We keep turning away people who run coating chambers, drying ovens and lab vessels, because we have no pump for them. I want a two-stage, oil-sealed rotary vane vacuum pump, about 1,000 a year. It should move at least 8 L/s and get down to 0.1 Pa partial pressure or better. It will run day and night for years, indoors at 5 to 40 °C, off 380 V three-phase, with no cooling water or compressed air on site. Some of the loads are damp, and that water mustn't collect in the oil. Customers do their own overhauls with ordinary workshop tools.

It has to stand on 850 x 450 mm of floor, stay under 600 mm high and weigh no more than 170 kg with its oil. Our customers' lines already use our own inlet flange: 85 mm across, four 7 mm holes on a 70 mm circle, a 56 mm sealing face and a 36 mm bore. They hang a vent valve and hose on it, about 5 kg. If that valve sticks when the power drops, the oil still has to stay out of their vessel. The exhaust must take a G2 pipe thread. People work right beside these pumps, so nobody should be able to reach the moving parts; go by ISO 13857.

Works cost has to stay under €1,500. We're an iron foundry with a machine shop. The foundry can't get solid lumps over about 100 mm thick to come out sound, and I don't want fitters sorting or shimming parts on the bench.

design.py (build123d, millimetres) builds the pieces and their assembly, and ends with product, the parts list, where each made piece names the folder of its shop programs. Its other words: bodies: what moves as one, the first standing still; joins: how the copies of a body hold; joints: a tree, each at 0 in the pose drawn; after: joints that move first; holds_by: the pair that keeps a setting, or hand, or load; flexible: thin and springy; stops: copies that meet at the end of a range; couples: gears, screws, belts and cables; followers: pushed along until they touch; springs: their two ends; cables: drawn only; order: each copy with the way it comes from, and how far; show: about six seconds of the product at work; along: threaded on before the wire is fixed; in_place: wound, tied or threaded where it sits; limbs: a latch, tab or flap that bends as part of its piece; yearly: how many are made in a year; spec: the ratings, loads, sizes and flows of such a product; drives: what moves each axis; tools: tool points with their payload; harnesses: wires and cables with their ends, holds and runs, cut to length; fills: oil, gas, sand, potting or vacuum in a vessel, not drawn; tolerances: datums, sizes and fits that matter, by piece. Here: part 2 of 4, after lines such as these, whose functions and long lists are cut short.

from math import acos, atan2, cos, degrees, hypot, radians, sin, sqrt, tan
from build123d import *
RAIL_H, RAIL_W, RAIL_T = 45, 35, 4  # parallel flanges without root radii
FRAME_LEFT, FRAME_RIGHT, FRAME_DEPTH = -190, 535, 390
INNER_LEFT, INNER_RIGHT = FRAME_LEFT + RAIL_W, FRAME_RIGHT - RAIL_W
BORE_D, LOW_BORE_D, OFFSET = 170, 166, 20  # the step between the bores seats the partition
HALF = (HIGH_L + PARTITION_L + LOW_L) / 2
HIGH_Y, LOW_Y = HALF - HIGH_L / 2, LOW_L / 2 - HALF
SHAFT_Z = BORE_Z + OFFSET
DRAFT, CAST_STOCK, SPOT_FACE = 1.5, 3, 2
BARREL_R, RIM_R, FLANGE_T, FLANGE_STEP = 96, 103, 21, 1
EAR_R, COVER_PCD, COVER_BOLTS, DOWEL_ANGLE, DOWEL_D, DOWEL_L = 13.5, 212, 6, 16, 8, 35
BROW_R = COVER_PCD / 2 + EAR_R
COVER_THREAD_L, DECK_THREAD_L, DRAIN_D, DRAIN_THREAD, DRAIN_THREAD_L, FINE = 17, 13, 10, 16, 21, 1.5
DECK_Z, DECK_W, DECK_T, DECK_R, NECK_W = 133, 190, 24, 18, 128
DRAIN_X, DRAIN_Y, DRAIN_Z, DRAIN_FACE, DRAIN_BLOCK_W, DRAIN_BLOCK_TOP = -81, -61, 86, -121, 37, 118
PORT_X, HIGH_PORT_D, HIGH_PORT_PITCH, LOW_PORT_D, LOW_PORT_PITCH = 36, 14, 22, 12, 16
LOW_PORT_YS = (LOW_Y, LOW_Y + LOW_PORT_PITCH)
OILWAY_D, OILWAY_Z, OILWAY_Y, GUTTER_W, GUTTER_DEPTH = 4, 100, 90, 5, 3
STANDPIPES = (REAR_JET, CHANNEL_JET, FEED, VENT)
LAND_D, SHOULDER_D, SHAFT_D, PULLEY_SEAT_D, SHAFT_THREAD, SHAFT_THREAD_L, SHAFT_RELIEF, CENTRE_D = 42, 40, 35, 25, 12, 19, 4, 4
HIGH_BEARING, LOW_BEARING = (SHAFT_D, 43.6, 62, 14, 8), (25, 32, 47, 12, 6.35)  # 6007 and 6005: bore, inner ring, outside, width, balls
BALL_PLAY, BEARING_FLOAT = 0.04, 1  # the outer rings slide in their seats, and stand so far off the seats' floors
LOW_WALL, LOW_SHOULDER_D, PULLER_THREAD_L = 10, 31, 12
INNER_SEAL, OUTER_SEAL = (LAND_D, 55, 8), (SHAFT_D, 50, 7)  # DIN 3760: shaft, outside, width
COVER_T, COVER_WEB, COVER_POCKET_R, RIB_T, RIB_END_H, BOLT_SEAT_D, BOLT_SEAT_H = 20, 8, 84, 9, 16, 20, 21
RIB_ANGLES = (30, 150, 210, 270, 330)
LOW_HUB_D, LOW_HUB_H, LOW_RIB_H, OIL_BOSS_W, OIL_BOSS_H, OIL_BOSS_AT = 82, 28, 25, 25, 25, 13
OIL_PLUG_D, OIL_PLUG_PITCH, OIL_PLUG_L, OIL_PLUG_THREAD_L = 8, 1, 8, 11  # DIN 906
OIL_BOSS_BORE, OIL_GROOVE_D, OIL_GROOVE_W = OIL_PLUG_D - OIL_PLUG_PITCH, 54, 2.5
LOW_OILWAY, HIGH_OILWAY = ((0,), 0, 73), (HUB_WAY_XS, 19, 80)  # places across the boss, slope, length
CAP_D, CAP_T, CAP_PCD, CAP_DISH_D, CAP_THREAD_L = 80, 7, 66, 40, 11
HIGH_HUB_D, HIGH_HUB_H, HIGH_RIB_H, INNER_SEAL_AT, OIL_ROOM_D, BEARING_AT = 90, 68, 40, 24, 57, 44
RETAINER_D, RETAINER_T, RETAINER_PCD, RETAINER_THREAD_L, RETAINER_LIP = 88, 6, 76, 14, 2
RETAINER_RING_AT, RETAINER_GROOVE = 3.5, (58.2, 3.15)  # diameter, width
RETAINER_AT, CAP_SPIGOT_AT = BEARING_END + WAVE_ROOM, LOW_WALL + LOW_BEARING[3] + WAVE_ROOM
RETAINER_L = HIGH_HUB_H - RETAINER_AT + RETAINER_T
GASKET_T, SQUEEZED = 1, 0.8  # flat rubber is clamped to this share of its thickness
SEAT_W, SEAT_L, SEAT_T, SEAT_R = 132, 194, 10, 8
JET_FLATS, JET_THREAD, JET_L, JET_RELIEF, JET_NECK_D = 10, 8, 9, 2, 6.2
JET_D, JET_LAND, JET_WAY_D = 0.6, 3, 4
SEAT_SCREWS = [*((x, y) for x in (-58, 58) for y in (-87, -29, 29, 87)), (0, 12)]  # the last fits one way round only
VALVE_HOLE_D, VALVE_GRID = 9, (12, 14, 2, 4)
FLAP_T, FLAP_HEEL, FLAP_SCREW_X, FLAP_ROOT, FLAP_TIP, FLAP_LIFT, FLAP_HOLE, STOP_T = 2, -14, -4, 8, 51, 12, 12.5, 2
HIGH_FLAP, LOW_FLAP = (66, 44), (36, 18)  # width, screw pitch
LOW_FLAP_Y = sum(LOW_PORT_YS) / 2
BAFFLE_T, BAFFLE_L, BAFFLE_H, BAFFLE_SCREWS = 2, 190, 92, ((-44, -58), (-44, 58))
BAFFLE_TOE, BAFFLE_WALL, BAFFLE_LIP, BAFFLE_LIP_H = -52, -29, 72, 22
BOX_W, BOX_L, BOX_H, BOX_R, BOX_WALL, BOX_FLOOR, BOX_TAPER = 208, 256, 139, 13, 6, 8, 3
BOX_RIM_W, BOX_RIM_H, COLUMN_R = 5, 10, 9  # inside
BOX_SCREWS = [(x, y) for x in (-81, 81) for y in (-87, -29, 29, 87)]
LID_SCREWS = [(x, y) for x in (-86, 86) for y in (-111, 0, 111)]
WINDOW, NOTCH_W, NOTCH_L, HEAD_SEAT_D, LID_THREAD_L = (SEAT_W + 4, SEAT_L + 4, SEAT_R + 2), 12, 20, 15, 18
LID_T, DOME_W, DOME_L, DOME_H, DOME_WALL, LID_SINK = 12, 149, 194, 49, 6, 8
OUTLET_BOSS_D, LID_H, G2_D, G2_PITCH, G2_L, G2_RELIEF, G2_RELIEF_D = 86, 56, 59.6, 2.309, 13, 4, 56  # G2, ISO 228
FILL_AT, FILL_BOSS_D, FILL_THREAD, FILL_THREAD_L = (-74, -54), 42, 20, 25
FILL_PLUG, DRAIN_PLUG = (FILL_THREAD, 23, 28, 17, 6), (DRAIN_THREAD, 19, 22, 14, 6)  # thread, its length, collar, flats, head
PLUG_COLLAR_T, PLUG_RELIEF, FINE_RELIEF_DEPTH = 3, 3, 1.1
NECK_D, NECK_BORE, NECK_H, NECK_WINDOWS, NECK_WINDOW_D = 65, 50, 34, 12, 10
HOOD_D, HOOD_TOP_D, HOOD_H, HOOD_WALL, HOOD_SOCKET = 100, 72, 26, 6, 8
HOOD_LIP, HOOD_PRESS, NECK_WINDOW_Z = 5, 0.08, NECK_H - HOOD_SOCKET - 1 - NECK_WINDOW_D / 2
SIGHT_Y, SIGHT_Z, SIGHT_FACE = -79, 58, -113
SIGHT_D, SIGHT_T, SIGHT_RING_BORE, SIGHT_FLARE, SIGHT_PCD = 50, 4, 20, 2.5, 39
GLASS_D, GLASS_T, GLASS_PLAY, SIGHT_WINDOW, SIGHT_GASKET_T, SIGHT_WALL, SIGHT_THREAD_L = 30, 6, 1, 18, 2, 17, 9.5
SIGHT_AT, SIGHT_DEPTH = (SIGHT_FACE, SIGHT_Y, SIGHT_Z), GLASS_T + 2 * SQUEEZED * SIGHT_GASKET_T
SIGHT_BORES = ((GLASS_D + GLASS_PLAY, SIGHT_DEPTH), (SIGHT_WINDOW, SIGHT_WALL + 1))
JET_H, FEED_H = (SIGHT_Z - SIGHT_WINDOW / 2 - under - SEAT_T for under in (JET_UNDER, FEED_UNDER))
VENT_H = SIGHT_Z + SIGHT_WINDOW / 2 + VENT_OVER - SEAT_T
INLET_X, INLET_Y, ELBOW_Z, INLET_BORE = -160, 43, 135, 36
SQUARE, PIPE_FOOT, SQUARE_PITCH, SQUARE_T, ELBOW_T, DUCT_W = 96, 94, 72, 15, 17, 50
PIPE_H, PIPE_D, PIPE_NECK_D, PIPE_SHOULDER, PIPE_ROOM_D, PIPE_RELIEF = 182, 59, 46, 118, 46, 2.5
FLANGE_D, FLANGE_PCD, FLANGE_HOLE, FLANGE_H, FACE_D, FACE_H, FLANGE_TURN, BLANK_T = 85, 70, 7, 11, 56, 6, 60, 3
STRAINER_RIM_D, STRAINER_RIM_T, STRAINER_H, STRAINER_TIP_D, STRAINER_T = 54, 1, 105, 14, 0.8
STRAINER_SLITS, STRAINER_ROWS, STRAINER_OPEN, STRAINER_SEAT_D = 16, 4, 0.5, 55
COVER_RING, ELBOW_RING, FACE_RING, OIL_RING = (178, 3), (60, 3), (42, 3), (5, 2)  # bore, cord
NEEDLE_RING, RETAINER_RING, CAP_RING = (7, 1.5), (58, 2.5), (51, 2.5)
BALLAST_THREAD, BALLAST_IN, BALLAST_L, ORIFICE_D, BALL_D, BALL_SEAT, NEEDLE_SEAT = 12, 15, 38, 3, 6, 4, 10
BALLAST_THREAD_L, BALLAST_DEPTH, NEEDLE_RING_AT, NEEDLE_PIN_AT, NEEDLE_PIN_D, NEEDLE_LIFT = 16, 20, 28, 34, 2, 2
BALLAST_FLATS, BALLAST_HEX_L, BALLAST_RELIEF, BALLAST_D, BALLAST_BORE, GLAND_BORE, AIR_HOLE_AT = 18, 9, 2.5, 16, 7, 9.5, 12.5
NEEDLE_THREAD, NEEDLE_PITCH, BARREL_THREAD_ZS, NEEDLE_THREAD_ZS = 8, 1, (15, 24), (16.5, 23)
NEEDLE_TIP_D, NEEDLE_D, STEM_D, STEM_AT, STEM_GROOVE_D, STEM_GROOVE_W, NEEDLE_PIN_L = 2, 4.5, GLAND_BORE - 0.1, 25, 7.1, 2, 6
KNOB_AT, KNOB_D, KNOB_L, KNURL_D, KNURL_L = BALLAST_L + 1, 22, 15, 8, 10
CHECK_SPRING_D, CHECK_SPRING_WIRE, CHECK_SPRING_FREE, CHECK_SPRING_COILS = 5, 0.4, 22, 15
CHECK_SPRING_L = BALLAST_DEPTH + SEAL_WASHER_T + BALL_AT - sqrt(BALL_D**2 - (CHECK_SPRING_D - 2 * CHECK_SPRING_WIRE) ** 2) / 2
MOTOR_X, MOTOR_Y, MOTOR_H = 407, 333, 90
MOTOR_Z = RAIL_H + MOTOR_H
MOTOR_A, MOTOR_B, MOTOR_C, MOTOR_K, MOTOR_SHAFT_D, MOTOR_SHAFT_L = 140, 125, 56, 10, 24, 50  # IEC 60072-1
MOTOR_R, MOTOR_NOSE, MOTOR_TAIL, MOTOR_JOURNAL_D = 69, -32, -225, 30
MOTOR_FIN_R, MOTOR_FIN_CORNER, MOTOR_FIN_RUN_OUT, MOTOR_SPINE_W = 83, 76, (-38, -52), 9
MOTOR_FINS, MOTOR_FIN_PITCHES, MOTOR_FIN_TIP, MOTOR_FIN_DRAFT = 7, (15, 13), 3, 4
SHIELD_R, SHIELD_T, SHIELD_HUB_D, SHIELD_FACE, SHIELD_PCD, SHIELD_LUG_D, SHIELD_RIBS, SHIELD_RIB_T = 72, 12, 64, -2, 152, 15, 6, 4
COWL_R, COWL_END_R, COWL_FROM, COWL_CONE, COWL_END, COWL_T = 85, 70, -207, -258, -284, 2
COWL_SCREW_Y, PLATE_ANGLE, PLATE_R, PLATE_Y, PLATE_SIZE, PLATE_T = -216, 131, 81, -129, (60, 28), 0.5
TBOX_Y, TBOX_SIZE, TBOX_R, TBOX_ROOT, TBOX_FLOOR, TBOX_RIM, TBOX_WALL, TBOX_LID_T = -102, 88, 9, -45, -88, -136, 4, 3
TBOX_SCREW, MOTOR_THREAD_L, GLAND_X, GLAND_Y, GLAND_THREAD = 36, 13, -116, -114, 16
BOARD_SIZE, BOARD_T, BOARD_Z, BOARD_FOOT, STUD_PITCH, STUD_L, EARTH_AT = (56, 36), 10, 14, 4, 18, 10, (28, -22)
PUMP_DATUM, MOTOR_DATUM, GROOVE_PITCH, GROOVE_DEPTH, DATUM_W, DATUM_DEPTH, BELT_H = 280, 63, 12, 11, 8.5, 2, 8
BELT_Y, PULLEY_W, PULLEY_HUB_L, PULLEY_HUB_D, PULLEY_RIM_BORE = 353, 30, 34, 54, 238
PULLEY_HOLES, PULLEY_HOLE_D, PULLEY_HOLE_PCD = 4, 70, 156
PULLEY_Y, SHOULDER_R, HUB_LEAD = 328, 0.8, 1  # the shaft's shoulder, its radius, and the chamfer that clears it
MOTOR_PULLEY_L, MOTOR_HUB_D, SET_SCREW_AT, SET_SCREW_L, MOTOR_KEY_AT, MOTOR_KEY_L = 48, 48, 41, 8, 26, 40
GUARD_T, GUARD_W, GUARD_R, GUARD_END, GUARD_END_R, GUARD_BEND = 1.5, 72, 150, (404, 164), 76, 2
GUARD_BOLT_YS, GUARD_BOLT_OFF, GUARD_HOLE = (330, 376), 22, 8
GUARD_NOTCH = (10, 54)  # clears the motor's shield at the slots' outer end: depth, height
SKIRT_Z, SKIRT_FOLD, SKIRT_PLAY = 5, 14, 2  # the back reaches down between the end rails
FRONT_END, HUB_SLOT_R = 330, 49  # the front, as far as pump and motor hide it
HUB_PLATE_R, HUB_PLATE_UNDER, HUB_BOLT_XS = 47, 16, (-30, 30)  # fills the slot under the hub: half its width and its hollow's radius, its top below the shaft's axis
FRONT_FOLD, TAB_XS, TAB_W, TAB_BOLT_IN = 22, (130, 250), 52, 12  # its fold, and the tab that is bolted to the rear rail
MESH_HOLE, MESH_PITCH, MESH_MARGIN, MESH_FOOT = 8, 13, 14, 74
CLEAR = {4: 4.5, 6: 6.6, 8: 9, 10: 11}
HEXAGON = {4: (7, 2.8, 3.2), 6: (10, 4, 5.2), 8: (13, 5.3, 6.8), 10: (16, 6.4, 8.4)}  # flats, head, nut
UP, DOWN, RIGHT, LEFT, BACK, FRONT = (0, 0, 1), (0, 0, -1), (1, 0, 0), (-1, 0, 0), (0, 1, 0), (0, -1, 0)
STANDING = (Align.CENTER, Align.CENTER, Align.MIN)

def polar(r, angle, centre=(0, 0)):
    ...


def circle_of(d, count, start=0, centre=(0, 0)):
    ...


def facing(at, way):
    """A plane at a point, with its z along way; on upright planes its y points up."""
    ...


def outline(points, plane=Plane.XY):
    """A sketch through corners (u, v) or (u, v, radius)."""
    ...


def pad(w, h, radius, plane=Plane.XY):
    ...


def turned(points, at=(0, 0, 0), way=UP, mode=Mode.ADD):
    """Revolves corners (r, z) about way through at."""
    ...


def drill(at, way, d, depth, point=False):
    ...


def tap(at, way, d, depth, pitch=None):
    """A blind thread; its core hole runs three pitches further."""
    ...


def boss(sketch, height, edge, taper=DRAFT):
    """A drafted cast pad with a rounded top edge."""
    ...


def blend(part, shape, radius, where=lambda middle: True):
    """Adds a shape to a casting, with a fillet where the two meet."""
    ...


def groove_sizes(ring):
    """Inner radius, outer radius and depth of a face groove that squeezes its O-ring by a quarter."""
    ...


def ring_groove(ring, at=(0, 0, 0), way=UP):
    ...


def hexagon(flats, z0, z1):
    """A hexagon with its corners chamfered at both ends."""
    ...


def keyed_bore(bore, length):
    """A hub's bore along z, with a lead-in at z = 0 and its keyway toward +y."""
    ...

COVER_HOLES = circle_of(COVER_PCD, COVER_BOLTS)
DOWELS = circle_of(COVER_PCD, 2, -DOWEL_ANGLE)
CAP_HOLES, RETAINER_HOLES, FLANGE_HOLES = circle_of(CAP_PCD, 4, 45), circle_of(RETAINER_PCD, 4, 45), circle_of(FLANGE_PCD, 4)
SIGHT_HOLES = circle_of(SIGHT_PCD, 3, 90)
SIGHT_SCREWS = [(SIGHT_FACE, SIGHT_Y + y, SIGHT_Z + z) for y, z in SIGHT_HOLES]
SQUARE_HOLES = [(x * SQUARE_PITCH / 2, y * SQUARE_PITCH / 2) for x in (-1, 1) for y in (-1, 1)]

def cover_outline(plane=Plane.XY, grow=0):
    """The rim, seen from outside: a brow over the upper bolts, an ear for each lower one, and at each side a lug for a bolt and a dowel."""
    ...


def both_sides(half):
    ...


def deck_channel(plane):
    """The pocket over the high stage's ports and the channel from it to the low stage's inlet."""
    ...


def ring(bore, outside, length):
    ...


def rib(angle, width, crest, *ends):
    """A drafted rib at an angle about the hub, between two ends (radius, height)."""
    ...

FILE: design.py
def cover_casting(hub_d, hub_h, rib_h, oil_xs, oil_slope):
    """A dished plate with a rim, a hub on the rotors' axis, ribs, and a boss for the oil ways; with stock on the hub and the bolts' seats."""
    end, root, brow = hub_h + CAST_STOCK, hub_d / 2 - 4, BROW_R - OFFSET + 3
    seat, raw, boss_root = BOLT_SEAT_D / 2, BOLT_SEAT_H + SPOT_FACE, root - oil_xs[-1] / 2
    with BuildPart() as ribs:
        add(rib(90, OIL_BOSS_W + 2 * oil_xs[-1], OIL_BOSS_W / 2 - 2.5, (boss_root, OIL_BOSS_H + (brow - boss_root) * tan(radians(oil_slope))), (brow, OIL_BOSS_H)))
        for angle in RIB_ANGLES:
            reach = sqrt((COVER_POCKET_R + 4) ** 2 - (OFFSET * cos(radians(angle))) ** 2) - OFFSET * sin(radians(angle))
            add(rib(angle, RIB_T + rib_h * tan(radians(2)), 3, (root, rib_h), (reach, RIB_END_H)))
    with BuildPart() as plate:
        turned([(0, 0), (BROW_R + 10, 0), (BROW_R + 10, COVER_T), (COVER_POCKET_R, COVER_T, 2), (COVER_POCKET_R - 1.5, COVER_WEB, 4), (0, COVER_WEB)])
    with BuildPart() as bolt_seat:
        turned([(0, COVER_T - 1), (seat + 0.8, COVER_T - 1), (seat + 0.8, COVER_T), (seat - 0.3, COVER_T, 2), (seat - 2.5, raw), (0, raw)])
    with BuildPart() as cover:
        turned([(0, 1), (hub_d / 2 + (end - 1) * tan(radians(DRAFT)), 1), (hub_d / 2, end), (0, end)], (0, OFFSET, 0))
        blend(cover, ribs.part, 3, lambda middle: middle.Z > 1.1)
        blend(cover, plate.part, 2.5, lambda middle: middle.Y < BROW_R)
        extrude(cover_outline(), end, taper=DRAFT, mode=Mode.INTERSECT)
        fillet([e for e in cover.edges() if all(v.Z > 1 and hypot(v.X, v.Y) > RIM_R - 2 for v in e.vertices())], 2)
        with Locations(COVER_HOLES):
            add(bolt_seat.part)
    return cover.part


def oil_mouth(x):
    return Vector(x, sqrt(BROW_R**2 - x**2), OIL_BOSS_AT)


def oil_way(slope):
    """The way that a cover's oil runs from the brow to the hub."""
    return Vector(0, *polar(1, 180 - slope))


def oil_crossing(slope):
    return OIL_BOSS_AT + (BROW_R - OILWAY_Z) * tan(radians(slope))


def plug_depth(slope):
    """From the oil way's mouth to its plug, which lies where the wall is whole all round."""
    return 1 + round(OIL_PLUG_D * tan(radians(slope)))


def cover_holes(oil_xs, oil_slope, oil_length):
    ring_groove(COVER_RING)
    drill([(x, y, BOLT_SEAT_H) for x, y in COVER_HOLES], UP, BOLT_SEAT_D, SPOT_FACE)
    drill([(x, y, 0) for x, y in COVER_HOLES], UP, CLEAR[8], BOLT_SEAT_H)
    drill([(x, y, 0) for x, y in DOWELS], UP, DOWEL_D, COVER_T)
    # Oil comes from the stator through an O-ring, and meets a plugged drilling in the boss
    for x in oil_xs:
        drill((x, OILWAY_Z, 0), UP, OIL_RING[0] + 2 * OIL_RING[1], groove_sizes(OIL_RING)[2])
        drill((x, OILWAY_Z, 0), UP, OILWAY_D - 0.5, oil_crossing(oil_slope))
        drill(oil_mouth(x), oil_way(oil_slope), OIL_BOSS_BORE, oil_length, point=True)
        drill(oil_mouth(x) - oil_way(oil_slope) * 4, oil_way(oil_slope), OIL_PLUG_D, 4 + plug_depth(oil_slope) + OIL_PLUG_THREAD_L)


def low_cover_casting():
    return cover_casting(LOW_HUB_D, LOW_HUB_H, LOW_RIB_H, *LOW_OILWAY[:2])


def make_low_cover():
    with BuildPart() as cover:
        add(low_cover_casting())
        split(bisect_by=Plane.XY.offset(LOW_HUB_H), keep=Keep.BOTTOM)
        cover_holes(*LOW_OILWAY)
        # The oil way ends in a groove at the floor of the bearing's seat, which leads the oil behind the outer ring to the balls
        bore, seat, groove, floor = LOW_SHOULDER_D / 2, LOW_BEARING[2] / 2, OIL_GROOVE_D / 2, LOW_WALL - BEARING_FLOAT
        turned([(0, 0), (bore, 0), (bore, floor), (groove, floor), (groove, floor + OIL_GROOVE_W), (seat, floor + OIL_GROOVE_W),
                (seat, LOW_HUB_H - 0.5), (seat + 0.5, LOW_HUB_H), (0, LOW_HUB_H)], (0, OFFSET, 0), mode=Mode.SUBTRACT)
        ring_groove(CAP_RING, (0, OFFSET, LOW_HUB_H), DOWN)
        tap([(x, y + OFFSET, LOW_HUB_H) for x, y in CAP_HOLES], DOWN, 6, CAP_THREAD_L)
    return cover.part


def high_cover_casting():
    return cover_casting(HIGH_HUB_D, HIGH_HUB_H, HIGH_RIB_H, *HIGH_OILWAY[:2])


def make_high_cover():
    # Its hub holds the vacuum seal against a shoulder; beyond it the drive bearing stands in oil from the box, which one way feeds and the other vents
    bore, seal, room, seat = LAND_D / 2 + 0.25, INNER_SEAL[1] / 2, OIL_ROOM_D / 2, HIGH_BEARING[2] / 2
    seal_end, shoulder = INNER_SEAL_AT + INNER_SEAL[2], BEARING_AT - BEARING_FLOAT
    with BuildPart() as cover:
        add(high_cover_casting())
        split(bisect_by=Plane.XY.offset(HIGH_HUB_H), keep=Keep.BOTTOM)
        cover_holes(*HIGH_OILWAY)
        turned([(0, 0), (bore, 0), (bore, INNER_SEAL_AT), (seal, INNER_SEAL_AT), (seal, seal_end), (room, seal_end + 2), (room, shoulder), (seat, shoulder),
                (seat, HIGH_HUB_H - 2), (seat + 0.7, HIGH_HUB_H), (0, HIGH_HUB_H)], (0, OFFSET, 0), mode=Mode.SUBTRACT)
        tap([(x, y + OFFSET, HIGH_HUB_H) for x, y in RETAINER_HOLES], DOWN, 6, RETAINER_THREAD_L)
    return cover.part


def rear_cap_blank():
    """It seats only on the hub's face, at z = 0, over an O-ring; the spigot backs the wave washer."""
    spigot, r = CAP_SPIGOT_AT - LOW_HUB_H, LOW_BEARING[2] / 2 - 0.05
    with BuildPart() as cap:
        turned([(0, -2), (r - 4.5, -2, 2), (r - 3, spigot), (r - 0.5, spigot), (r, spigot + 0.5), (r, 0), (CAP_D / 2, 0), (CAP_D / 2, CAP_T, 1.5),
                (CAP_DISH_D / 2, CAP_T, 1.5), (CAP_DISH_D / 2 - 3, CAP_T - 5, 2), (0, CAP_T - 5)])
    return cap.part


def make_rear_cap():
    with BuildPart() as cap:
        add(rear_cap_blank())
        drill([(x, y, 0) for x, y in CAP_HOLES], UP, CLEAR[6], CAP_T)
    return cap.part


def drilled_disc(outside, bore, thickness, holes, d):
    with BuildPart() as disc:
        with BuildSketch():
            Circle(outside / 2)
            if bore:
                Circle(bore / 2, mode=Mode.SUBTRACT)
            with Locations(holes):
                Circle(d / 2, mode=Mode.SUBTRACT)
        extrude(amount=thickness)
    return disc.part


def make_seal_retainer():
    """Its flange seats on the hub; its spigot backs the wave washer, on which z = 0 lies, and holds the outer seal."""
    r, spigot, seal, bore = RETAINER_D / 2, HIGH_BEARING[2] / 2 - 0.025, OUTER_SEAL[1] / 2, SHAFT_D / 2 + 1
    flange, lip, groove = RETAINER_L - RETAINER_T, RETAINER_L - RETAINER_LIP, RETAINER_GROOVE[0] / 2
    near, far = (RETAINER_RING_AT + side * RETAINER_GROOVE[1] / 2 for side in (-1, 1))
    with BuildPart() as retainer:
        turned([(seal + 0.7, 0), (spigot - 0.5, 0), (spigot, 0.5), (spigot, near), (groove, near), (groove, far), (spigot, far), (spigot, flange),
                (r, flange), (r, RETAINER_L, 1), (bore, RETAINER_L), (bore, lip), (seal, lip), (seal, 2)])
        drill([(x, y, flange) for x, y in RETAINER_HOLES], UP, CLEAR[6], RETAINER_T)
    return retainer.part


# ---------------------------------------------------------------- Exhaust valves
def flap_screws(flap, y=0):
    return [(FLAP_SCREW_X, y + side * flap[1] / 2) for side in (-1, 1)]


VALVE_SCREWS = flap_screws(HIGH_FLAP, HIGH_Y) + flap_screws(LOW_FLAP, LOW_FLAP_Y)
VALVE_HOLES = [(PORT_X + place.position.X, HIGH_Y + place.position.Y) for place in GridLocations(*VALVE_GRID)]


def make_valve_seat():
    with BuildPart() as seat:
        with BuildSketch():
            RectangleRounded(SEAT_W, SEAT_L, SEAT_R)
            with Locations(VALVE_HOLES):
                Circle(VALVE_HOLE_D / 2, mode=Mode.SUBTRACT)
            with Locations([(PORT_X, y) for y in LOW_PORT_YS]):
                Circle(LOW_PORT_D / 2, mode=Mode.SUBTRACT)
            with Locations(SEAT_SCREWS):
                Circle(CLEAR[6] / 2, mode=Mode.SUBTRACT)
        extrude(amount=SEAT_T)
        drill([(x, y, 0) for x, y in (*VALVE_SCREWS, *BAFFLE_SCREWS)], UP, 6, SEAT_T)
        drill([(x, y, 0) for x, y in STANDPIPES], UP, JET_THREAD, SEAT_T)
    return seat.part


def make_seat_gasket():
    with BuildPart() as gasket:
        with BuildSketch():
            RectangleRounded(SEAT_W, SEAT_L, SEAT_R)
            add(deck_channel(Plane.XY), mode=Mode.SUBTRACT)
            with Locations([(PORT_X, y) for y in LOW_PORT_YS]):
                Circle(LOW_PORT_D / 2, mode=Mode.SUBTRACT)
            with Locations(*SEAT_SCREWS, *STANDPIPES):
                Circle(CLEAR[6] / 2, mode=Mode.SUBTRACT)
        extrude(amount=GASKET_T)
    return gasket.part


def valve_flap(flap):
    """A washer lies in each of its holes, so that the screws clamp through steel."""
    with BuildPart() as leaf:
        extrude(pad(FLAP_TIP - FLAP_HEEL, flap[0], 3, Plane(((FLAP_TIP + FLAP_HEEL) / 2, 0, 0))), FLAP_T)
        drill([(x, y, 0) for x, y in flap_screws(flap)], UP, FLAP_HOLE, FLAP_T)
    return leaf.part


def valve_stop(flap):
    """Clamps the flap's heel and limits its lift."""
    tip = polar(FLAP_TIP - FLAP_ROOT, FLAP_LIFT, (FLAP_ROOT, 0))
    knee = FLAP_ROOT - STOP_T * tan(radians(FLAP_LIFT / 2))
    with BuildPart() as stop:
        section = [(FLAP_HEEL, 0), (FLAP_ROOT, 0, 2 * STOP_T), tip, polar(STOP_T, 90 + FLAP_LIFT, tip), (knee, STOP_T, STOP_T), (FLAP_HEEL, STOP_T)]
        extrude(outline(section, Plane.XZ), flap[0] / 2, both=True)
        drill([(x, y, 0) for x, y in flap_screws(flap)], UP, CLEAR[6], STOP_T)
    return stop.part


def make_high_flap():
    return valve_flap(HIGH_FLAP)


def make_low_flap():
    return valve_flap(LOW_FLAP)


def make_high_flap_stop():
    return valve_stop(HIGH_FLAP)


def make_low_flap_stop():
    return valve_stop(LOW_FLAP)


def standpipe(height, way_end):
    """Screwed into the valve seat with sealant. The pump can draw only the oil above its mouth, and then air."""
    r, root = JET_THREAD / 2, JET_NECK_D / 2
    with BuildPart() as pipe:
        add(hexagon(JET_FLATS, 0, height))
        turned([(0, -JET_L), (root, -JET_L), (r, r - root - JET_L), (r, -JET_RELIEF), (root, -JET_RELIEF), (root, 0), (0, 0)])
        drill((0, 0, -JET_L), UP, JET_WAY_D, JET_L + way_end, point=True)
    return pipe.part


def make_oil_jet():
    with BuildPart() as jet:
        add(standpipe(JET_H, JET_H - JET_LAND - 0.3 * JET_WAY_D))
        drill((0, 0, JET_H), DOWN, JET_D, JET_H)
    return jet.part


def make_feed_pipe():
    return standpipe(FEED_H, FEED_H)


def make_vent_pipe():
    return standpipe(VENT_H, VENT_H)


def make_baffle():
    """A roof over both valves, with a drip lip."""
    t, h, toe, wall, lip = BAFFLE_T, BAFFLE_H, BAFFLE_TOE, BAFFLE_WALL, BAFFLE_LIP
    with BuildPart() as baffle:
        section = [(toe, 0), (wall, 0, 2 * t), (wall, h - t, t), (lip - t, h - t, t), (lip - t, h - BAFFLE_LIP_H), (lip, h - BAFFLE_LIP_H),
                   (lip, h, 2 * t), (wall - t, h, 2 * t), (wall - t, t, t), (toe, t)]
        extrude(outline(section, Plane.XZ), BAFFLE_L / 2, both=True)
        drill([(x, y, 0) for x, y in BAFFLE_SCREWS], UP, CLEAR[6], t)
    return baffle.part


# ---------------------------------------------------------------- Oil box, lid and exhaust
def box_room(inset, z, rim=0):
    """The oil box's inside, with a column at each lid screw."""
    w, l, r = BOX_W / 2 - BOX_WALL - inset - rim, BOX_L / 2 - BOX_WALL - inset - rim, COLUMN_R + inset
    x, y = LID_SCREWS[-1][0] - r, LID_SCREWS[-1][1] - r
    quarter = [(x, r, r - 1), (w, r, 5), (w, y, 5), (x, y, r - 1), (x, l, 5)]
    half = quarter + [(-u, v, radius) for u, v, radius in reversed(quarter)]
    return outline(half + [(u, -v, radius) for u, v, radius in reversed(half)], Plane.XY.offset(z))


def floor_openings():
    """The window round the valve seat, the notch over the drain, and the screw holes."""
    with BuildSketch() as sketch:
        RectangleRounded(*WINDOW)
        with Locations((DRAIN_X + NOTCH_L / 2, DRAIN_Y)):
            SlotCenterToCenter(NOTCH_L, NOTCH_W)
        with Locations(BOX_SCREWS):
            Circle(CLEAR[8] / 2)
    return sketch.sketch


def oil_box_casting():
    """Its rim widens inward for the lid's gasket; with stock on the floor, the rim and the sight glass's boss."""
    top, under, r, proud = BOX_H + CAST_STOCK, BOX_H - BOX_RIM_H, SIGHT_D / 2, -SIGHT_FACE - BOX_W / 2
    with BuildPart() as room:
        loft([box_room(BOX_TAPER, BOX_FLOOR + SPOT_FACE), box_room(0.5, under - 2 * BOX_RIM_W),
              box_room(0.3, under, BOX_RIM_W), box_room(0, top, BOX_RIM_W)], ruled=True)
        fillet(room.edges().group_by(Axis.Z)[0], 3)
    with BuildPart() as box:
        loft([pad(BOX_W - 2 * inset, BOX_L - 2 * inset, BOX_R - inset, Plane.XY.offset(z)) for inset, z in ((BOX_TAPER, -CAST_STOCK), (0, top))], ruled=True)
        fillet(box.edges().group_by(Axis.Z)[0], 2 * CAST_STOCK)
        turned([(0, -SPOT_FACE), (r + 0.5, -SPOT_FACE), (r + 1.5, proud - 2, 8), (r + 8, proud + 4), (0, proud + 4)], SIGHT_AT, RIGHT)
        add(room.part, mode=Mode.SUBTRACT)
    return box.part


def make_oil_box():
    with BuildPart() as box:
        add(oil_box_casting())
        Box(2 * BOX_W, 2 * BOX_L, BOX_H, align=STANDING, mode=Mode.INTERSECT)
        extrude(floor_openings(), BOX_FLOOR + SPOT_FACE, mode=Mode.SUBTRACT)
        drill([(x, y, BOX_FLOOR) for x, y in BOX_SCREWS], UP, HEAD_SEAT_D, 2 * SPOT_FACE)
        drill(SIGHT_AT, LEFT, 2 * SIGHT_D, SPOT_FACE)
        for d, depth in SIGHT_BORES:
            drill(SIGHT_AT, RIGHT, d, depth)
        tap(SIGHT_SCREWS, RIGHT, 4, SIGHT_THREAD_L)
        tap([(x, y, BOX_H) for x, y in LID_SCREWS], DOWN, 8, LID_THREAD_L)
    return box.part


def make_box_gasket():
    with BuildPart() as gasket:
        extrude(pad(DECK_W, 2 * HALF, DECK_R / 2), GASKET_T)
        extrude(floor_openings(), GASKET_T, mode=Mode.SUBTRACT)
    return gasket.part


def make_lid_gasket():
    with BuildPart() as gasket:
        extrude(pad(BOX_W - 1, BOX_L - 1, BOX_R), GASKET_T)
        extrude(box_room(0, 0, BOX_RIM_W), GASKET_T, mode=Mode.SUBTRACT)
        drill([(x, y, 0) for x, y in LID_SCREWS], UP, CLEAR[8], GASKET_T)
    return gasket.part


def lid_casting():
    """With stock on the bosses of the outlet and the filler."""
    outlet, fill, ceiling, top = OUTLET_BOSS_D / 2, FILL_BOSS_D / 2, DOME_H - DOME_WALL, LID_H + SPOT_FACE
    with BuildSketch() as room:
        RectangleRounded(DOME_W - 2 * DOME_WALL + 2, DOME_L - 2 * DOME_WALL + 2, 10)
        with Locations(FILL_AT):
            Circle(fill - 4, mode=Mode.SUBTRACT)
        fillet(room.vertices().sort_by_distance((*FILL_AT, 0))[:3].group_by(Axis.X)[0], 10)
    with BuildPart() as bosses:
        turned([(0, ceiling), (outlet + 0.8, ceiling), (outlet, top, 4), (0, top)])
        turned([(0, 1), (fill + 3.2, 1), (fill, top, 4), (0, top)], (*FILL_AT, 0))
    with BuildPart() as lid:
        add(boss(pad(BOX_W, BOX_L, BOX_R), LID_T, 3))
        add(boss(pad(DOME_W, DOME_L, 14, Plane.XY.offset(LID_T)), DOME_H - LID_T, 9, taper=4))
        fillet([e for e in lid.edges().filter_by_position(Axis.Z, LID_T - 0.01, LID_T + 0.01) if abs(e.center().X) < DOME_W / 2 + 1 and abs(e.center().Y) < DOME_L / 2 + 1], 4)
        blend(lid, bosses.part, 3)
        add(boss(room.sketch, ceiling, 4, taper=4), mode=Mode.SUBTRACT)
    return lid.part


def make_lid():
    with BuildPart() as lid:
        add(lid_casting())
        split(bisect_by=Plane.XY.offset(LID_H), keep=Keep.BOTTOM)
        drill((0, 0, 0), UP, G2_D, LID_H)
        drill((*FILL_AT, LID_H), DOWN, FILL_THREAD, FILL_THREAD_L)
        drill((*FILL_AT, 0), UP, FILL_THREAD - FINE, LID_H)
        for x, y in LID_SCREWS:
            drill((x, y, 0), UP, CLEAR[8], LID_T)
            drill((x, y, LID_T), DOWN, HEAD_SEAT_D, LID_SINK)
    return lid.part


def make_exhaust_neck():
    """Screws into the lid's G2 outlet; the gas leaves by its windows, under the cap."""
    bore, r, seat = NECK_BORE / 2, G2_D / 2, (NECK_D + HOOD_PRESS) / 2
    with BuildPart() as neck:
        turned([(bore, -G2_L), (r - 1.5, -G2_L), (r, 1.5 - G2_L), (r, -G2_RELIEF), (G2_RELIEF_D / 2, -G2_RELIEF), (G2_RELIEF_D / 2, 0),
                (seat, 0), (seat, NECK_H - 1), (seat - 0.5, NECK_H), (bore, NECK_H)])
        for x, y in circle_of(2, NECK_WINDOWS):
            drill((0, 0, NECK_WINDOW_Z), (x, y, 0), NECK_WINDOW_D, NECK_D)
    return neck.part


def make_exhaust_cap():
    """Pressed over the neck; z = 0 lies on the neck's end."""
    rim, seat, bore = HOOD_WALL - HOOD_H, NECK_D / 2, NECK_BORE / 2
    with BuildPart() as cap:
        turned([(0, HOOD_WALL), (HOOD_TOP_D / 2, HOOD_WALL, 4), (HOOD_D / 2, rim + 3, 3), (HOOD_D / 2 + 0.1, rim), (HOOD_D / 2 - HOOD_LIP, rim),
                (seat + 8, -HOOD_SOCKET, 3), (seat + 0.5, -HOOD_SOCKET), (seat, 0.5 - HOOD_SOCKET), (seat, 0), (bore, 0), (bore - 3, 1), (0, 1)])
    return cap.part


def plug(thread, length, collar_d, flats, head):
    """A fine-threaded plug with a sealing collar; z = 0 lies on its washer."""
    r, neck = thread / 2, thread / 2 - FINE_RELIEF_DEPTH
    with BuildPart() as part:
        turned([(0, -length), (r - 1, -length), (r, 1 - length), (r, -PLUG_RELIEF), (neck, -PLUG_RELIEF), (neck, 0),
                (collar_d / 2, 0), (collar_d / 2, PLUG_COLLAR_T, 1), (0, PLUG_COLLAR_T)])
        add(hexagon(flats, PLUG_COLLAR_T / 2, PLUG_COLLAR_T + head))
    return part.part


def make_fill_plug():
    return plug(*FILL_PLUG)


def make_drain_plug():
    return plug(*DRAIN_PLUG)


def make_sight_ring():
    """Three screws draw it onto the oil box's boss; it clamps the glass between two gaskets."""
    r, window = SIGHT_D / 2, SIGHT_RING_BORE / 2
    with BuildPart() as bezel:
        turned([(window, 0), (r, 0), (r, SIGHT_T, 1.5), (window + SIGHT_FLARE, SIGHT_T), (window, SIGHT_T - SIGHT_FLARE)])
        drill([(x, y, 0) for x, y in SIGHT_HOLES], UP, CLEAR[4], SIGHT_T)
    return bezel.part


def make_sight_gasket():
    return ring(SIGHT_WINDOW, GLASS_D, SIGHT_GASKET_T)


def make_sight_glass():
    with BuildPart() as glass:
        Cylinder(GLASS_D / 2, GLASS_T, align=STANDING)
    return glass.part


# ---------------------------------------------------------------- Inlet
def inlet_foot():
    """The square flange as cast, with stock on its upper face."""
    return boss(pad(PIPE_FOOT, PIPE_FOOT, 10), SQUARE_T + CAST_STOCK, 2 * CAST_STOCK)


def make_inlet_pipe():
    head, r, neck, relief = PIPE_H - FACE_H - FLANGE_H, PIPE_D / 2, PIPE_NECK_D / 2, FACE_D / 2 - FINE_RELIEF_DEPTH
    with BuildPart() as pipe:
        add(inlet_foot())
        split(bisect_by=Plane.XY.offset(SQUARE_T), keep=Keep.BOTTOM)
        turned([(0, 1), (r + 5, 1), (r + 5, SQUARE_T), (r + 1, SQUARE_T, 3), (r - 1, PIPE_SHOULDER, 6), (neck, PIPE_SHOULDER + 8, 4),
                (neck, head - 10, 4), (FACE_D / 2 + 1, head - 4), (FACE_D / 2 + 1, head), (relief, head), (relief, head + PIPE_RELIEF),
                (FACE_D / 2, head + PIPE_RELIEF), (FACE_D / 2, PIPE_H - 1), (FACE_D / 2 - 1, PIPE_H), (0, PIPE_H)])
        turned([(0, 0), (PIPE_ROOM_D / 2, 0), (PIPE_ROOM_D / 2, PIPE_SHOULDER - 4, 4), (INLET_BORE / 2, PIPE_SHOULDER + 5, 4),
                (INLET_BORE / 2, PIPE_H), (0, PIPE_H)], mode=Mode.SUBTRACT)
        ring_groove(FACE_RING, (0, 0, PIPE_H), DOWN)
        drill([(x, y, 0) for x, y in SQUARE_HOLES], UP, CLEAR[8], SQUARE_T)
    return pipe.part


def make_inlet_flange():
    """Screwed onto the pipe's head, M56 x 1.5."""
    with BuildPart() as flange:
        add(drilled_disc(FLANGE_D, FACE_D, FLANGE_H, FLANGE_HOLES, FLANGE_HOLE))
        chamfer(flange.edges().filter_by(GeomType.CIRCLE).group_by(SortBy.RADIUS)[-1], 0.5)
    return flange.part


def make_blanking_plate():
    return drilled_disc(FLANGE_D, 0, BLANK_T, FLANGE_HOLES, FLANGE_HOLE)


def make_strainer():
    foot, tip, row = INLET_BORE / 2 + 1, STRAINER_TIP_D / 2, (STRAINER_H - 5) / STRAINER_ROWS
    with BuildPart() as strainer:
        turned([(foot - STRAINER_T, 0), (STRAINER_RIM_D / 2, 0), (STRAINER_RIM_D / 2, STRAINER_RIM_T), (foot, STRAINER_RIM_T),
                (tip, STRAINER_H), (0, STRAINER_H), (0, STRAINER_H - STRAINER_T), (tip - STRAINER_T, STRAINER_H - STRAINER_T)])
        for k in range(STRAINER_ROWS):
            z = 2.5 + (k + 0.5) * row
            r = foot + (tip - foot) * z / STRAINER_H
            with Locations((0, 0, z)), PolarLocations(r, STRAINER_SLITS, 180 / STRAINER_SLITS):
                Box(6, STRAINER_OPEN * radians(360 / STRAINER_SLITS) * r, row - 3, mode=Mode.SUBTRACT)
    return strainer.part


# ---------------------------------------------------------------- Gas ballast valve
def make_ballast_body():
    r, barrel, bore, gland = BALLAST_THREAD / 2, BALLAST_D / 2, BALLAST_BORE / 2, GLAND_BORE / 2
    thread, (start, end) = NEEDLE_THREAD / 2, BARREL_THREAD_ZS
    with BuildPart() as body:
        add(hexagon(BALLAST_FLATS, 0, BALLAST_HEX_L))
        turned([(0, -BALLAST_IN), (r - 1, -BALLAST_IN), (r, 1 - BALLAST_IN), (r, -BALLAST_RELIEF), (r - 1, -BALLAST_RELIEF), (r - 1, 0),
                (barrel, 0), (barrel, BALLAST_L, 0.5), (0, BALLAST_L)])
        turned([(0, -BALLAST_IN), (bore, -BALLAST_IN), (bore, BALL_SEAT), (ORIFICE_D / 2, BALL_SEAT), (ORIFICE_D / 2, NEEDLE_SEAT), (bore, NEEDLE_SEAT),
                (bore, start), (thread, start), (thread, end), (gland, end), (gland, BALLAST_L - 1), (gland + 0.5, BALLAST_L), (0, BALLAST_L)], mode=Mode.SUBTRACT)
        drill((0, 0, AIR_HOLE_AT), FRONT, ORIFICE_D, BALLAST_D)  # air comes in from below
        drill((0, 0, NEEDLE_PIN_AT), FRONT, NEEDLE_PIN_D, BALLAST_D)
    return body.part


def make_ballast_needle():
    r, thread, stem, knurl, tip, (start, end) = NEEDLE_D / 2, NEEDLE_THREAD / 2, STEM_D / 2, KNURL_D / 2, NEEDLE_SEAT - 1, NEEDLE_THREAD_ZS
    ring_room = (NEEDLE_RING_AT - STEM_GROOVE_W / 2, NEEDLE_RING_AT + STEM_GROOVE_W / 2)
    pin_room = (NEEDLE_PIN_AT - NEEDLE_PIN_D / 2 - NEEDLE_LIFT, NEEDLE_PIN_AT + NEEDLE_PIN_D)
    with BuildPart() as needle:
        turned([(0, tip), (NEEDLE_TIP_D / 2, tip), (r, tip + NEEDLE_D - NEEDLE_TIP_D), (r, start), (thread - 0.6, start), (thread, start + 0.6),
                (thread, end), (thread - 0.7, end), (thread - 0.7, STEM_AT), (stem, STEM_AT), (stem, KNOB_AT),
                (knurl, KNOB_AT), (knurl, KNOB_AT + KNURL_L - 1), (knurl - 1, KNOB_AT + KNURL_L), (0, KNOB_AT + KNURL_L)])
        for z0, z1 in (ring_room, pin_room):
            turned([(STEM_GROOVE_D / 2, z0), (STEM_D, z0), (STEM_D, z1), (STEM_GROOVE_D / 2, z1)], mode=Mode.SUBTRACT)
    return needle.part


def make_ballast_knob():
    with BuildPart() as knob:
        turned([(0, 0), (KNOB_D / 2, 0, 0.5), (KNOB_D / 2, KNOB_L, 2), (0, KNOB_L)])
        drill([(x, y, 0) for x, y in circle_of(KNOB_D + 1.5, 16, 10)], UP, 3, KNOB_L)
        drill((0, 0, 0), UP, KNURL_D - 0.1, KNURL_L + 1)
    return knob.part


def make_check_spring():
    return ring(CHECK_SPRING_D - 2 * CHECK_SPRING_WIRE, CHECK_SPRING_D, CHECK_SPRING_L)


def make_check_ball():
    with BuildPart() as ball:
        Sphere(BALL_D / 2)
    return ball.part

# ---------------------------------------------------------------- Belt drive
def vee(datum, middle, angle, depth):
    """Corners (r, z) of an SPZ section."""
    top, slope = datum / 2 + DATUM_DEPTH, tan(radians(angle / 2))
    wide, narrow = DATUM_W / 2 + DATUM_DEPTH * slope, DATUM_W / 2 - (depth - DATUM_DEPTH) * slope
    return [(top, middle - wide), (top, middle + wide), (top - depth, middle + narrow), (top - depth, middle - narrow)]


def pump_pulley_casting():
    r, rim, hub, middle = PUMP_DATUM / 2 + DATUM_DEPTH, PULLEY_RIM_BORE / 2, PULLEY_HUB_D / 2, BELT_Y - PULLEY_Y
    near, far = middle - PULLEY_W / 2, middle + PULLEY_W / 2
    with BuildPart() as pulley:
        turned([(0, 0), (hub, 0, 2), (hub + 1, middle - 5, 5), (rim - 1, middle - 5, 4), (rim, near), (r, near), (r, far),
                (rim, far), (rim - 1, middle + 5, 4), (hub + 0.5, middle + 5, 3), (hub, PULLEY_HUB_L), (0, PULLEY_HUB_L)])
        for x, y in circle_of(PULLEY_HOLE_PCD, PULLEY_HOLES, 45):
            hole = PULLEY_HOLE_D / 2
            turned([(0, middle - 6), (hole + 0.5, middle - 6), (hole, middle), (hole + 0.5, middle + 6), (0, middle + 6)], (x, y, 0), mode=Mode.SUBTRACT)
    return pulley.part


PUMP_GROOVES = [vee(PUMP_DATUM, BELT_Y - PULLEY_Y + side * GROOVE_PITCH / 2, 38, GROOVE_DEPTH) for side in (-1, 1)]


def make_pump_pulley():
    """Also the flywheel; z runs from the shaft's shoulder."""
    with BuildPart() as pulley:
        add(pump_pulley_casting())
        for groove in PUMP_GROOVES:
            turned(groove, mode=Mode.SUBTRACT)
        keyed_bore(PULLEY_SEAT_D, PULLEY_HUB_L)
    return pulley.part


def make_motor_pulley():
    r, middle, hub = MOTOR_DATUM / 2 + DATUM_DEPTH, BELT_Y - MOTOR_Y, MOTOR_HUB_D / 2
    near, far = middle - PULLEY_W / 2, middle + PULLEY_W / 2
    with BuildPart() as pulley:
        turned([(0, 0), (hub, 0), (hub, near), (r, near), (r, far), (hub, far), (hub, MOTOR_PULLEY_L - 1), (hub - 1, MOTOR_PULLEY_L), (0, MOTOR_PULLEY_L)])
        for side in (-1, 1):
            turned(vee(MOTOR_DATUM, middle + side * GROOVE_PITCH / 2, 34, GROOVE_DEPTH), mode=Mode.SUBTRACT)
        keyed_bore(MOTOR_SHAFT_D, MOTOR_PULLEY_L)
        drill((0, 0, SET_SCREW_AT), BACK, 6, r)
    return pulley.part


def tangent_angles(a, ra, b, rb):
    """Where the upper and lower common tangents touch two circles, as angles about their centres."""
    line, spread = degrees(atan2(b[1] - a[1], b[0] - a[0])), degrees(acos((ra - rb) / hypot(b[0] - a[0], b[1] - a[1])))
    return line + spread, line - spread


def belt_loop(grow, z):
    motor, big, small = (MOTOR_X, MOTOR_Z - SHAFT_Z), PUMP_DATUM / 2 + grow, MOTOR_DATUM / 2 + grow
    upper, lower = tangent_angles((0, 0), big, motor, small)
    with BuildLine(Plane.XY.offset(z)) as loop:
        ThreePointArc(polar(big, upper), (-big, 0), polar(big, lower))
        Line(polar(big, lower), polar(small, lower, motor))
        ThreePointArc(polar(small, lower, motor), polar(small, 0, motor), polar(small, upper, motor))
        Line(polar(small, upper, motor), polar(big, upper))
    return loop.wire(), upper


def make_belt():
    path, start = belt_loop(0, 0)
    across = Plane((0, 0, 0), x_dir=(*polar(1, start), 0), z_dir=(*polar(1, start - 90), 0))
    with BuildPart() as belt:
        sweep(outline(vee(PUMP_DATUM, 0, 38, BELT_H), across), path)
    return belt.part


# ---------------------------------------------------------------- Belt guard: drawn in x and z as it stands, y = 0 at its back
GUARD_SLOPE = tangent_angles((0, SHAFT_Z), GUARD_R, GUARD_END, GUARD_END_R)[0]
GUARD_BOLTS = [(x, y) for x in (INNER_LEFT - GUARD_BOLT_OFF, INNER_RIGHT + GUARD_BOLT_OFF) for y in GUARD_BOLT_YS]
FRONT_Y = FRAME_DEPTH - GUARD_W + GUARD_T  # the front's inner face
TAB_BOLTS = [(x, FRONT_Y - TAB_W + TAB_BOLT_IN) for x in (TAB_XS[0] + TAB_BOLT_IN, TAB_XS[1] - TAB_BOLT_IN)]
HUB_BOLTS = [(x, TAB_BOLTS[0][1]) for x in HUB_BOLT_XS]
GUARD_KNEE = GUARD_BEND + GUARD_T


def guard_outline(inset, bottom):
    big, small, pump = GUARD_R - inset, GUARD_END_R - inset, (0, SHAFT_Z)
    with BuildSketch(Plane.XZ) as sketch:
        with BuildLine():
            Polyline((-big, SHAFT_Z), (-big, bottom), (GUARD_END[0] + small, bottom), polar(small, 0, GUARD_END))
            CenterArc(GUARD_END, small, 0, GUARD_SLOPE)
            Line(polar(small, GUARD_SLOPE, GUARD_END), polar(big, GUARD_SLOPE, pump))
            CenterArc(pump, big, GUARD_SLOPE, 180 - GUARD_SLOPE)
        make_face()
    return sketch.sketch


def make_guard_band():
    knee, top = RAIL_H + 10, RAIL_H + GUARD_T
    with BuildPart() as band:
        extrude(guard_outline(0, knee), GUARD_W, dir=FRONT)
        extrude(guard_outline(GUARD_T, knee), GUARD_W, dir=FRONT, mode=Mode.SUBTRACT)
        for toe, outer, inner in ((FRAME_LEFT, -GUARD_R, GUARD_T - GUARD_R), (FRAME_RIGHT, GUARD_END[0] + GUARD_END_R, GUARD_END[0] + GUARD_END_R - GUARD_T)):
            foot = [(toe, RAIL_H), (inner, RAIL_H, GUARD_BEND + GUARD_T), (inner, knee), (outer, knee), (outer, top, GUARD_BEND), (toe, top)]
            extrude(outline(foot, Plane.XZ), GUARD_W)
        drill([(x, y - FRAME_DEPTH, RAIL_H) for x, y in GUARD_BOLTS], UP, GUARD_HOLE, GUARD_T)
        with Locations((GUARD_END[0] + GUARD_END_R, -GUARD_W, MOTOR_Z)):
            Box(4 * GUARD_T, 2 * GUARD_NOTCH[0], GUARD_NOTCH[1], mode=Mode.SUBTRACT)
    return band.part


def guard_holes():
    """Staggered holes, too small for a finger by ISO 13857."""
    field, rise = guard_outline(MESH_MARGIN, MESH_FOOT).face(), MESH_PITCH * sin(radians(60))
    rows, columns = int(GUARD_R / rise), FRAME_RIGHT // MESH_PITCH
    grid = [((column + row % 2 / 2) * MESH_PITCH, SHAFT_Z + row * rise) for row in range(-rows, rows + 1) for column in range(-rows, columns)]
    return [(x, z) for x, z in grid if field.is_inside((x, 0, z))]


def front_holes():
    """Those that keep their margin to the front's end and the slot for the hub."""
    return [(x, z) for x, z in guard_holes()
            if x < FRONT_END - MESH_MARGIN and hypot(x, max(z - SHAFT_Z, 0)) > HUB_SLOT_R + MESH_MARGIN]


def guard_top(x):
    """The height of the band's inside, on its straight run."""
    return SHAFT_Z + (GUARD_R - GUARD_T - x * cos(radians(GUARD_SLOPE))) / sin(radians(GUARD_SLOPE))


def guard_panel(sketch, places):
    holes = [Wire.make_circle(MESH_HOLE / 2, facing((x, 0, z), FRONT)) for x, z in places]
    with BuildPart() as panel:
        extrude(Face(sketch.wire(), holes), GUARD_T, dir=FRONT, clean=False)
    return panel.part


def guard_fold(left, right, z, width):
    """A panel's lower edge, folded toward -y with its underside at z."""
    knee = z + GUARD_KNEE
    with BuildSketch(Plane.YZ.offset(left)) as section:
        add(outline([(0, knee + 1), (0, z, GUARD_KNEE), (-width, z), (-width, z + GUARD_T), (-GUARD_T, z + GUARD_T, GUARD_BEND), (-GUARD_T, knee + 1)]))
    extrude(section.sketch, right - left)


def make_guard_back():
    """Its skirt shuts the slot above the floor, and a fold stiffens the skirt."""
    left, right, foot, step = GUARD_T - GUARD_R, INNER_RIGHT - SKIRT_PLAY, SKIRT_Z + GUARD_KNEE + 1, RAIL_H - SKIRT_PLAY
    plate = guard_outline(GUARD_T, step) + outline([(left, foot), (right, foot), (right, step), (left, step)], Plane.XZ)
    with BuildPart() as back:
        add(guard_panel(plate, guard_holes()))
        guard_fold(left, right, SKIRT_Z, SKIRT_FOLD)
    return back.part


def make_guard_front():
    """Covers the flywheel, its nip and the belts; a slot lets it down over the pump's hub. The guard stays open round the motor."""
    left, foot = -GUARD_R, RAIL_H + GUARD_KNEE + 1
    with BuildSketch(Plane.XZ) as plate:
        add(Plane.XZ.to_local_coords(guard_outline(GUARD_T, 0)))
        add(outline([(left, foot), (FRONT_END, foot), (FRONT_END, 2 * SHAFT_Z), (left, 2 * SHAFT_Z)]), mode=Mode.INTERSECT)
        SlotCenterPoint((0, 0), (0, SHAFT_Z), 2 * HUB_SLOT_R, mode=Mode.SUBTRACT)
    with BuildPart() as front:
        add(guard_panel(plate.sketch, front_holes()))
        guard_fold(left + GUARD_T, -HUB_SLOT_R, RAIL_H, FRONT_FOLD)
        guard_fold(HUB_SLOT_R, FRONT_END, RAIL_H, FRONT_FOLD)
        guard_fold(*TAB_XS, RAIL_H, TAB_W)
        drill([(x, y - FRONT_Y, RAIL_H) for x, y in TAB_BOLTS], UP, GUARD_HOLE, GUARD_T)
    return front.part


def make_hub_plate():
    """Stands on the rear rail and fills the front's slot under the pump's hub; the guard comes down past it."""
    r, foot, top = HUB_PLATE_R, RAIL_H + GUARD_KNEE + 1, SHAFT_Z - HUB_PLATE_UNDER
    with BuildPart() as plate:
        extrude(outline([(-r, foot), (r, foot), (r, top), (-r, top)], Plane.XZ), GUARD_T)
        drill((0, 0, SHAFT_Z), FRONT, 2 * r, GUARD_T)
        guard_fold(-r, r, RAIL_H, TAB_W)
        drill([(x, y - FRONT_Y, RAIL_H) for x, y in HUB_BOLTS], UP, GUARD_HOLE, GUARD_T)
    return plate.part


# ---------------------------------------------------------------- Motor
TBOX_HOLES = [(TBOX_Y + y, z) for y in (-TBOX_SCREW, TBOX_SCREW) for z in (-TBOX_SCREW, TBOX_SCREW)]
STUDS = [(k * STUD_PITCH, row * STUD_PITCH / 2) for row in (-1, 1) for k in (-1, 0, 1)]  # U1 V1 W1 below, W2 U2 V2 above
BOARD_HOLES = (-STUD_PITCH / 2, STUD_PITCH / 2)
COWL_SCREWS = [(Vector(0, COWL_SCREW_Y, 0) + way * (COWL_R + 0.5), way) for way in (Vector(round(x, 9), 0, z) for x, z in circle_of(2, 3, 90))]
PLATE_WAY = Vector(RIGHT).rotate(Axis.Y, -PLATE_ANGLE)
PLATE = facing(Vector(0, PLATE_Y, 0) + PLATE_WAY * PLATE_R, PLATE_WAY)
TBOX_FLOOR_HOLES = [(TBOX_Y + EARTH_AT[0], EARTH_AT[1]), *((TBOX_Y + y, BOARD_Z) for y in BOARD_HOLES)]


def motor_fins():
    """Four banks of drafted fins, which run out toward the drive end."""
    tip = MOTOR_FIN_TIP / 2
    fin = outline(both_sides([(tip, -MOTOR_FIN_R), (tip + MOTOR_FIN_R * tan(radians(MOTOR_FIN_DRAFT)), 0), (tip, MOTOR_FIN_R)]))
    with BuildPart() as fins:
        with BuildSketch(facing((0, COWL_FROM + 1, 0), BACK)):
            for turn, pitch in zip((0, 90), MOTOR_FIN_PITCHES):
                with Locations(Rot(0, 0, turn)), GridLocations(pitch, 0, MOTOR_FINS, 1):
                    add(fin)
            Rectangle(2 * MOTOR_FIN_CORNER, 2 * MOTOR_FIN_CORNER, rotation=45, mode=Mode.INTERSECT)
        extrude(amount=-COWL_FROM)
        turned([(MOTOR_R - 2, COWL_FROM), (MOTOR_FIN_R - 0.5, COWL_FROM), (MOTOR_FIN_R - 0.5, MOTOR_FIN_RUN_OUT[1], 8), (MOTOR_R - 2, MOTOR_FIN_RUN_OUT[0])],
               way=BACK, mode=Mode.INTERSECT)
    return fins.part


def motor_shield():
    """The drive end's ribbed shield, bolted to three lugs of the frame."""
    hub, rim, lug = SHIELD_HUB_D / 2, MOTOR_NOSE + SHIELD_T, SHIELD_LUG_D / 2
    web = outline([(hub - 4, MOTOR_NOSE + 1), (MOTOR_R, MOTOR_NOSE + 1), (MOTOR_R, rim + 3, 4), (hub - 4, SHIELD_FACE - 1)], Plane.XZ)
    with BuildPart() as one_rib:
        extrude(web, SHIELD_RIB_T / 2, both=True)
    with BuildPart() as shield:
        turned([(0, MOTOR_NOSE), (SHIELD_R, MOTOR_NOSE), (SHIELD_R, rim, 4), (hub + 2, SHIELD_FACE - 10, 4), (hub, SHIELD_FACE, 2), (0, SHIELD_FACE)], way=BACK)
        with Locations(facing((0, 0, 0), BACK)), PolarLocations(0, SHIELD_RIBS):
            add(one_rib.part)
        for x, z in circle_of(SHIELD_PCD, 3, 90):
            turned([(0, -SHIELD_T), (lug, -SHIELD_T, 3), (lug, -0.5), (lug - 1, 0), (lug, 0.5), (lug, SHIELD_T - 2, 1), (0, SHIELD_T - 2)], (x, MOTOR_NOSE, z), BACK)
            with Locations(facing((x, rim - 2, z), BACK)):
                add(hexagon(HEXAGON[6][0], -1, HEXAGON[6][1]))
    return shield.part
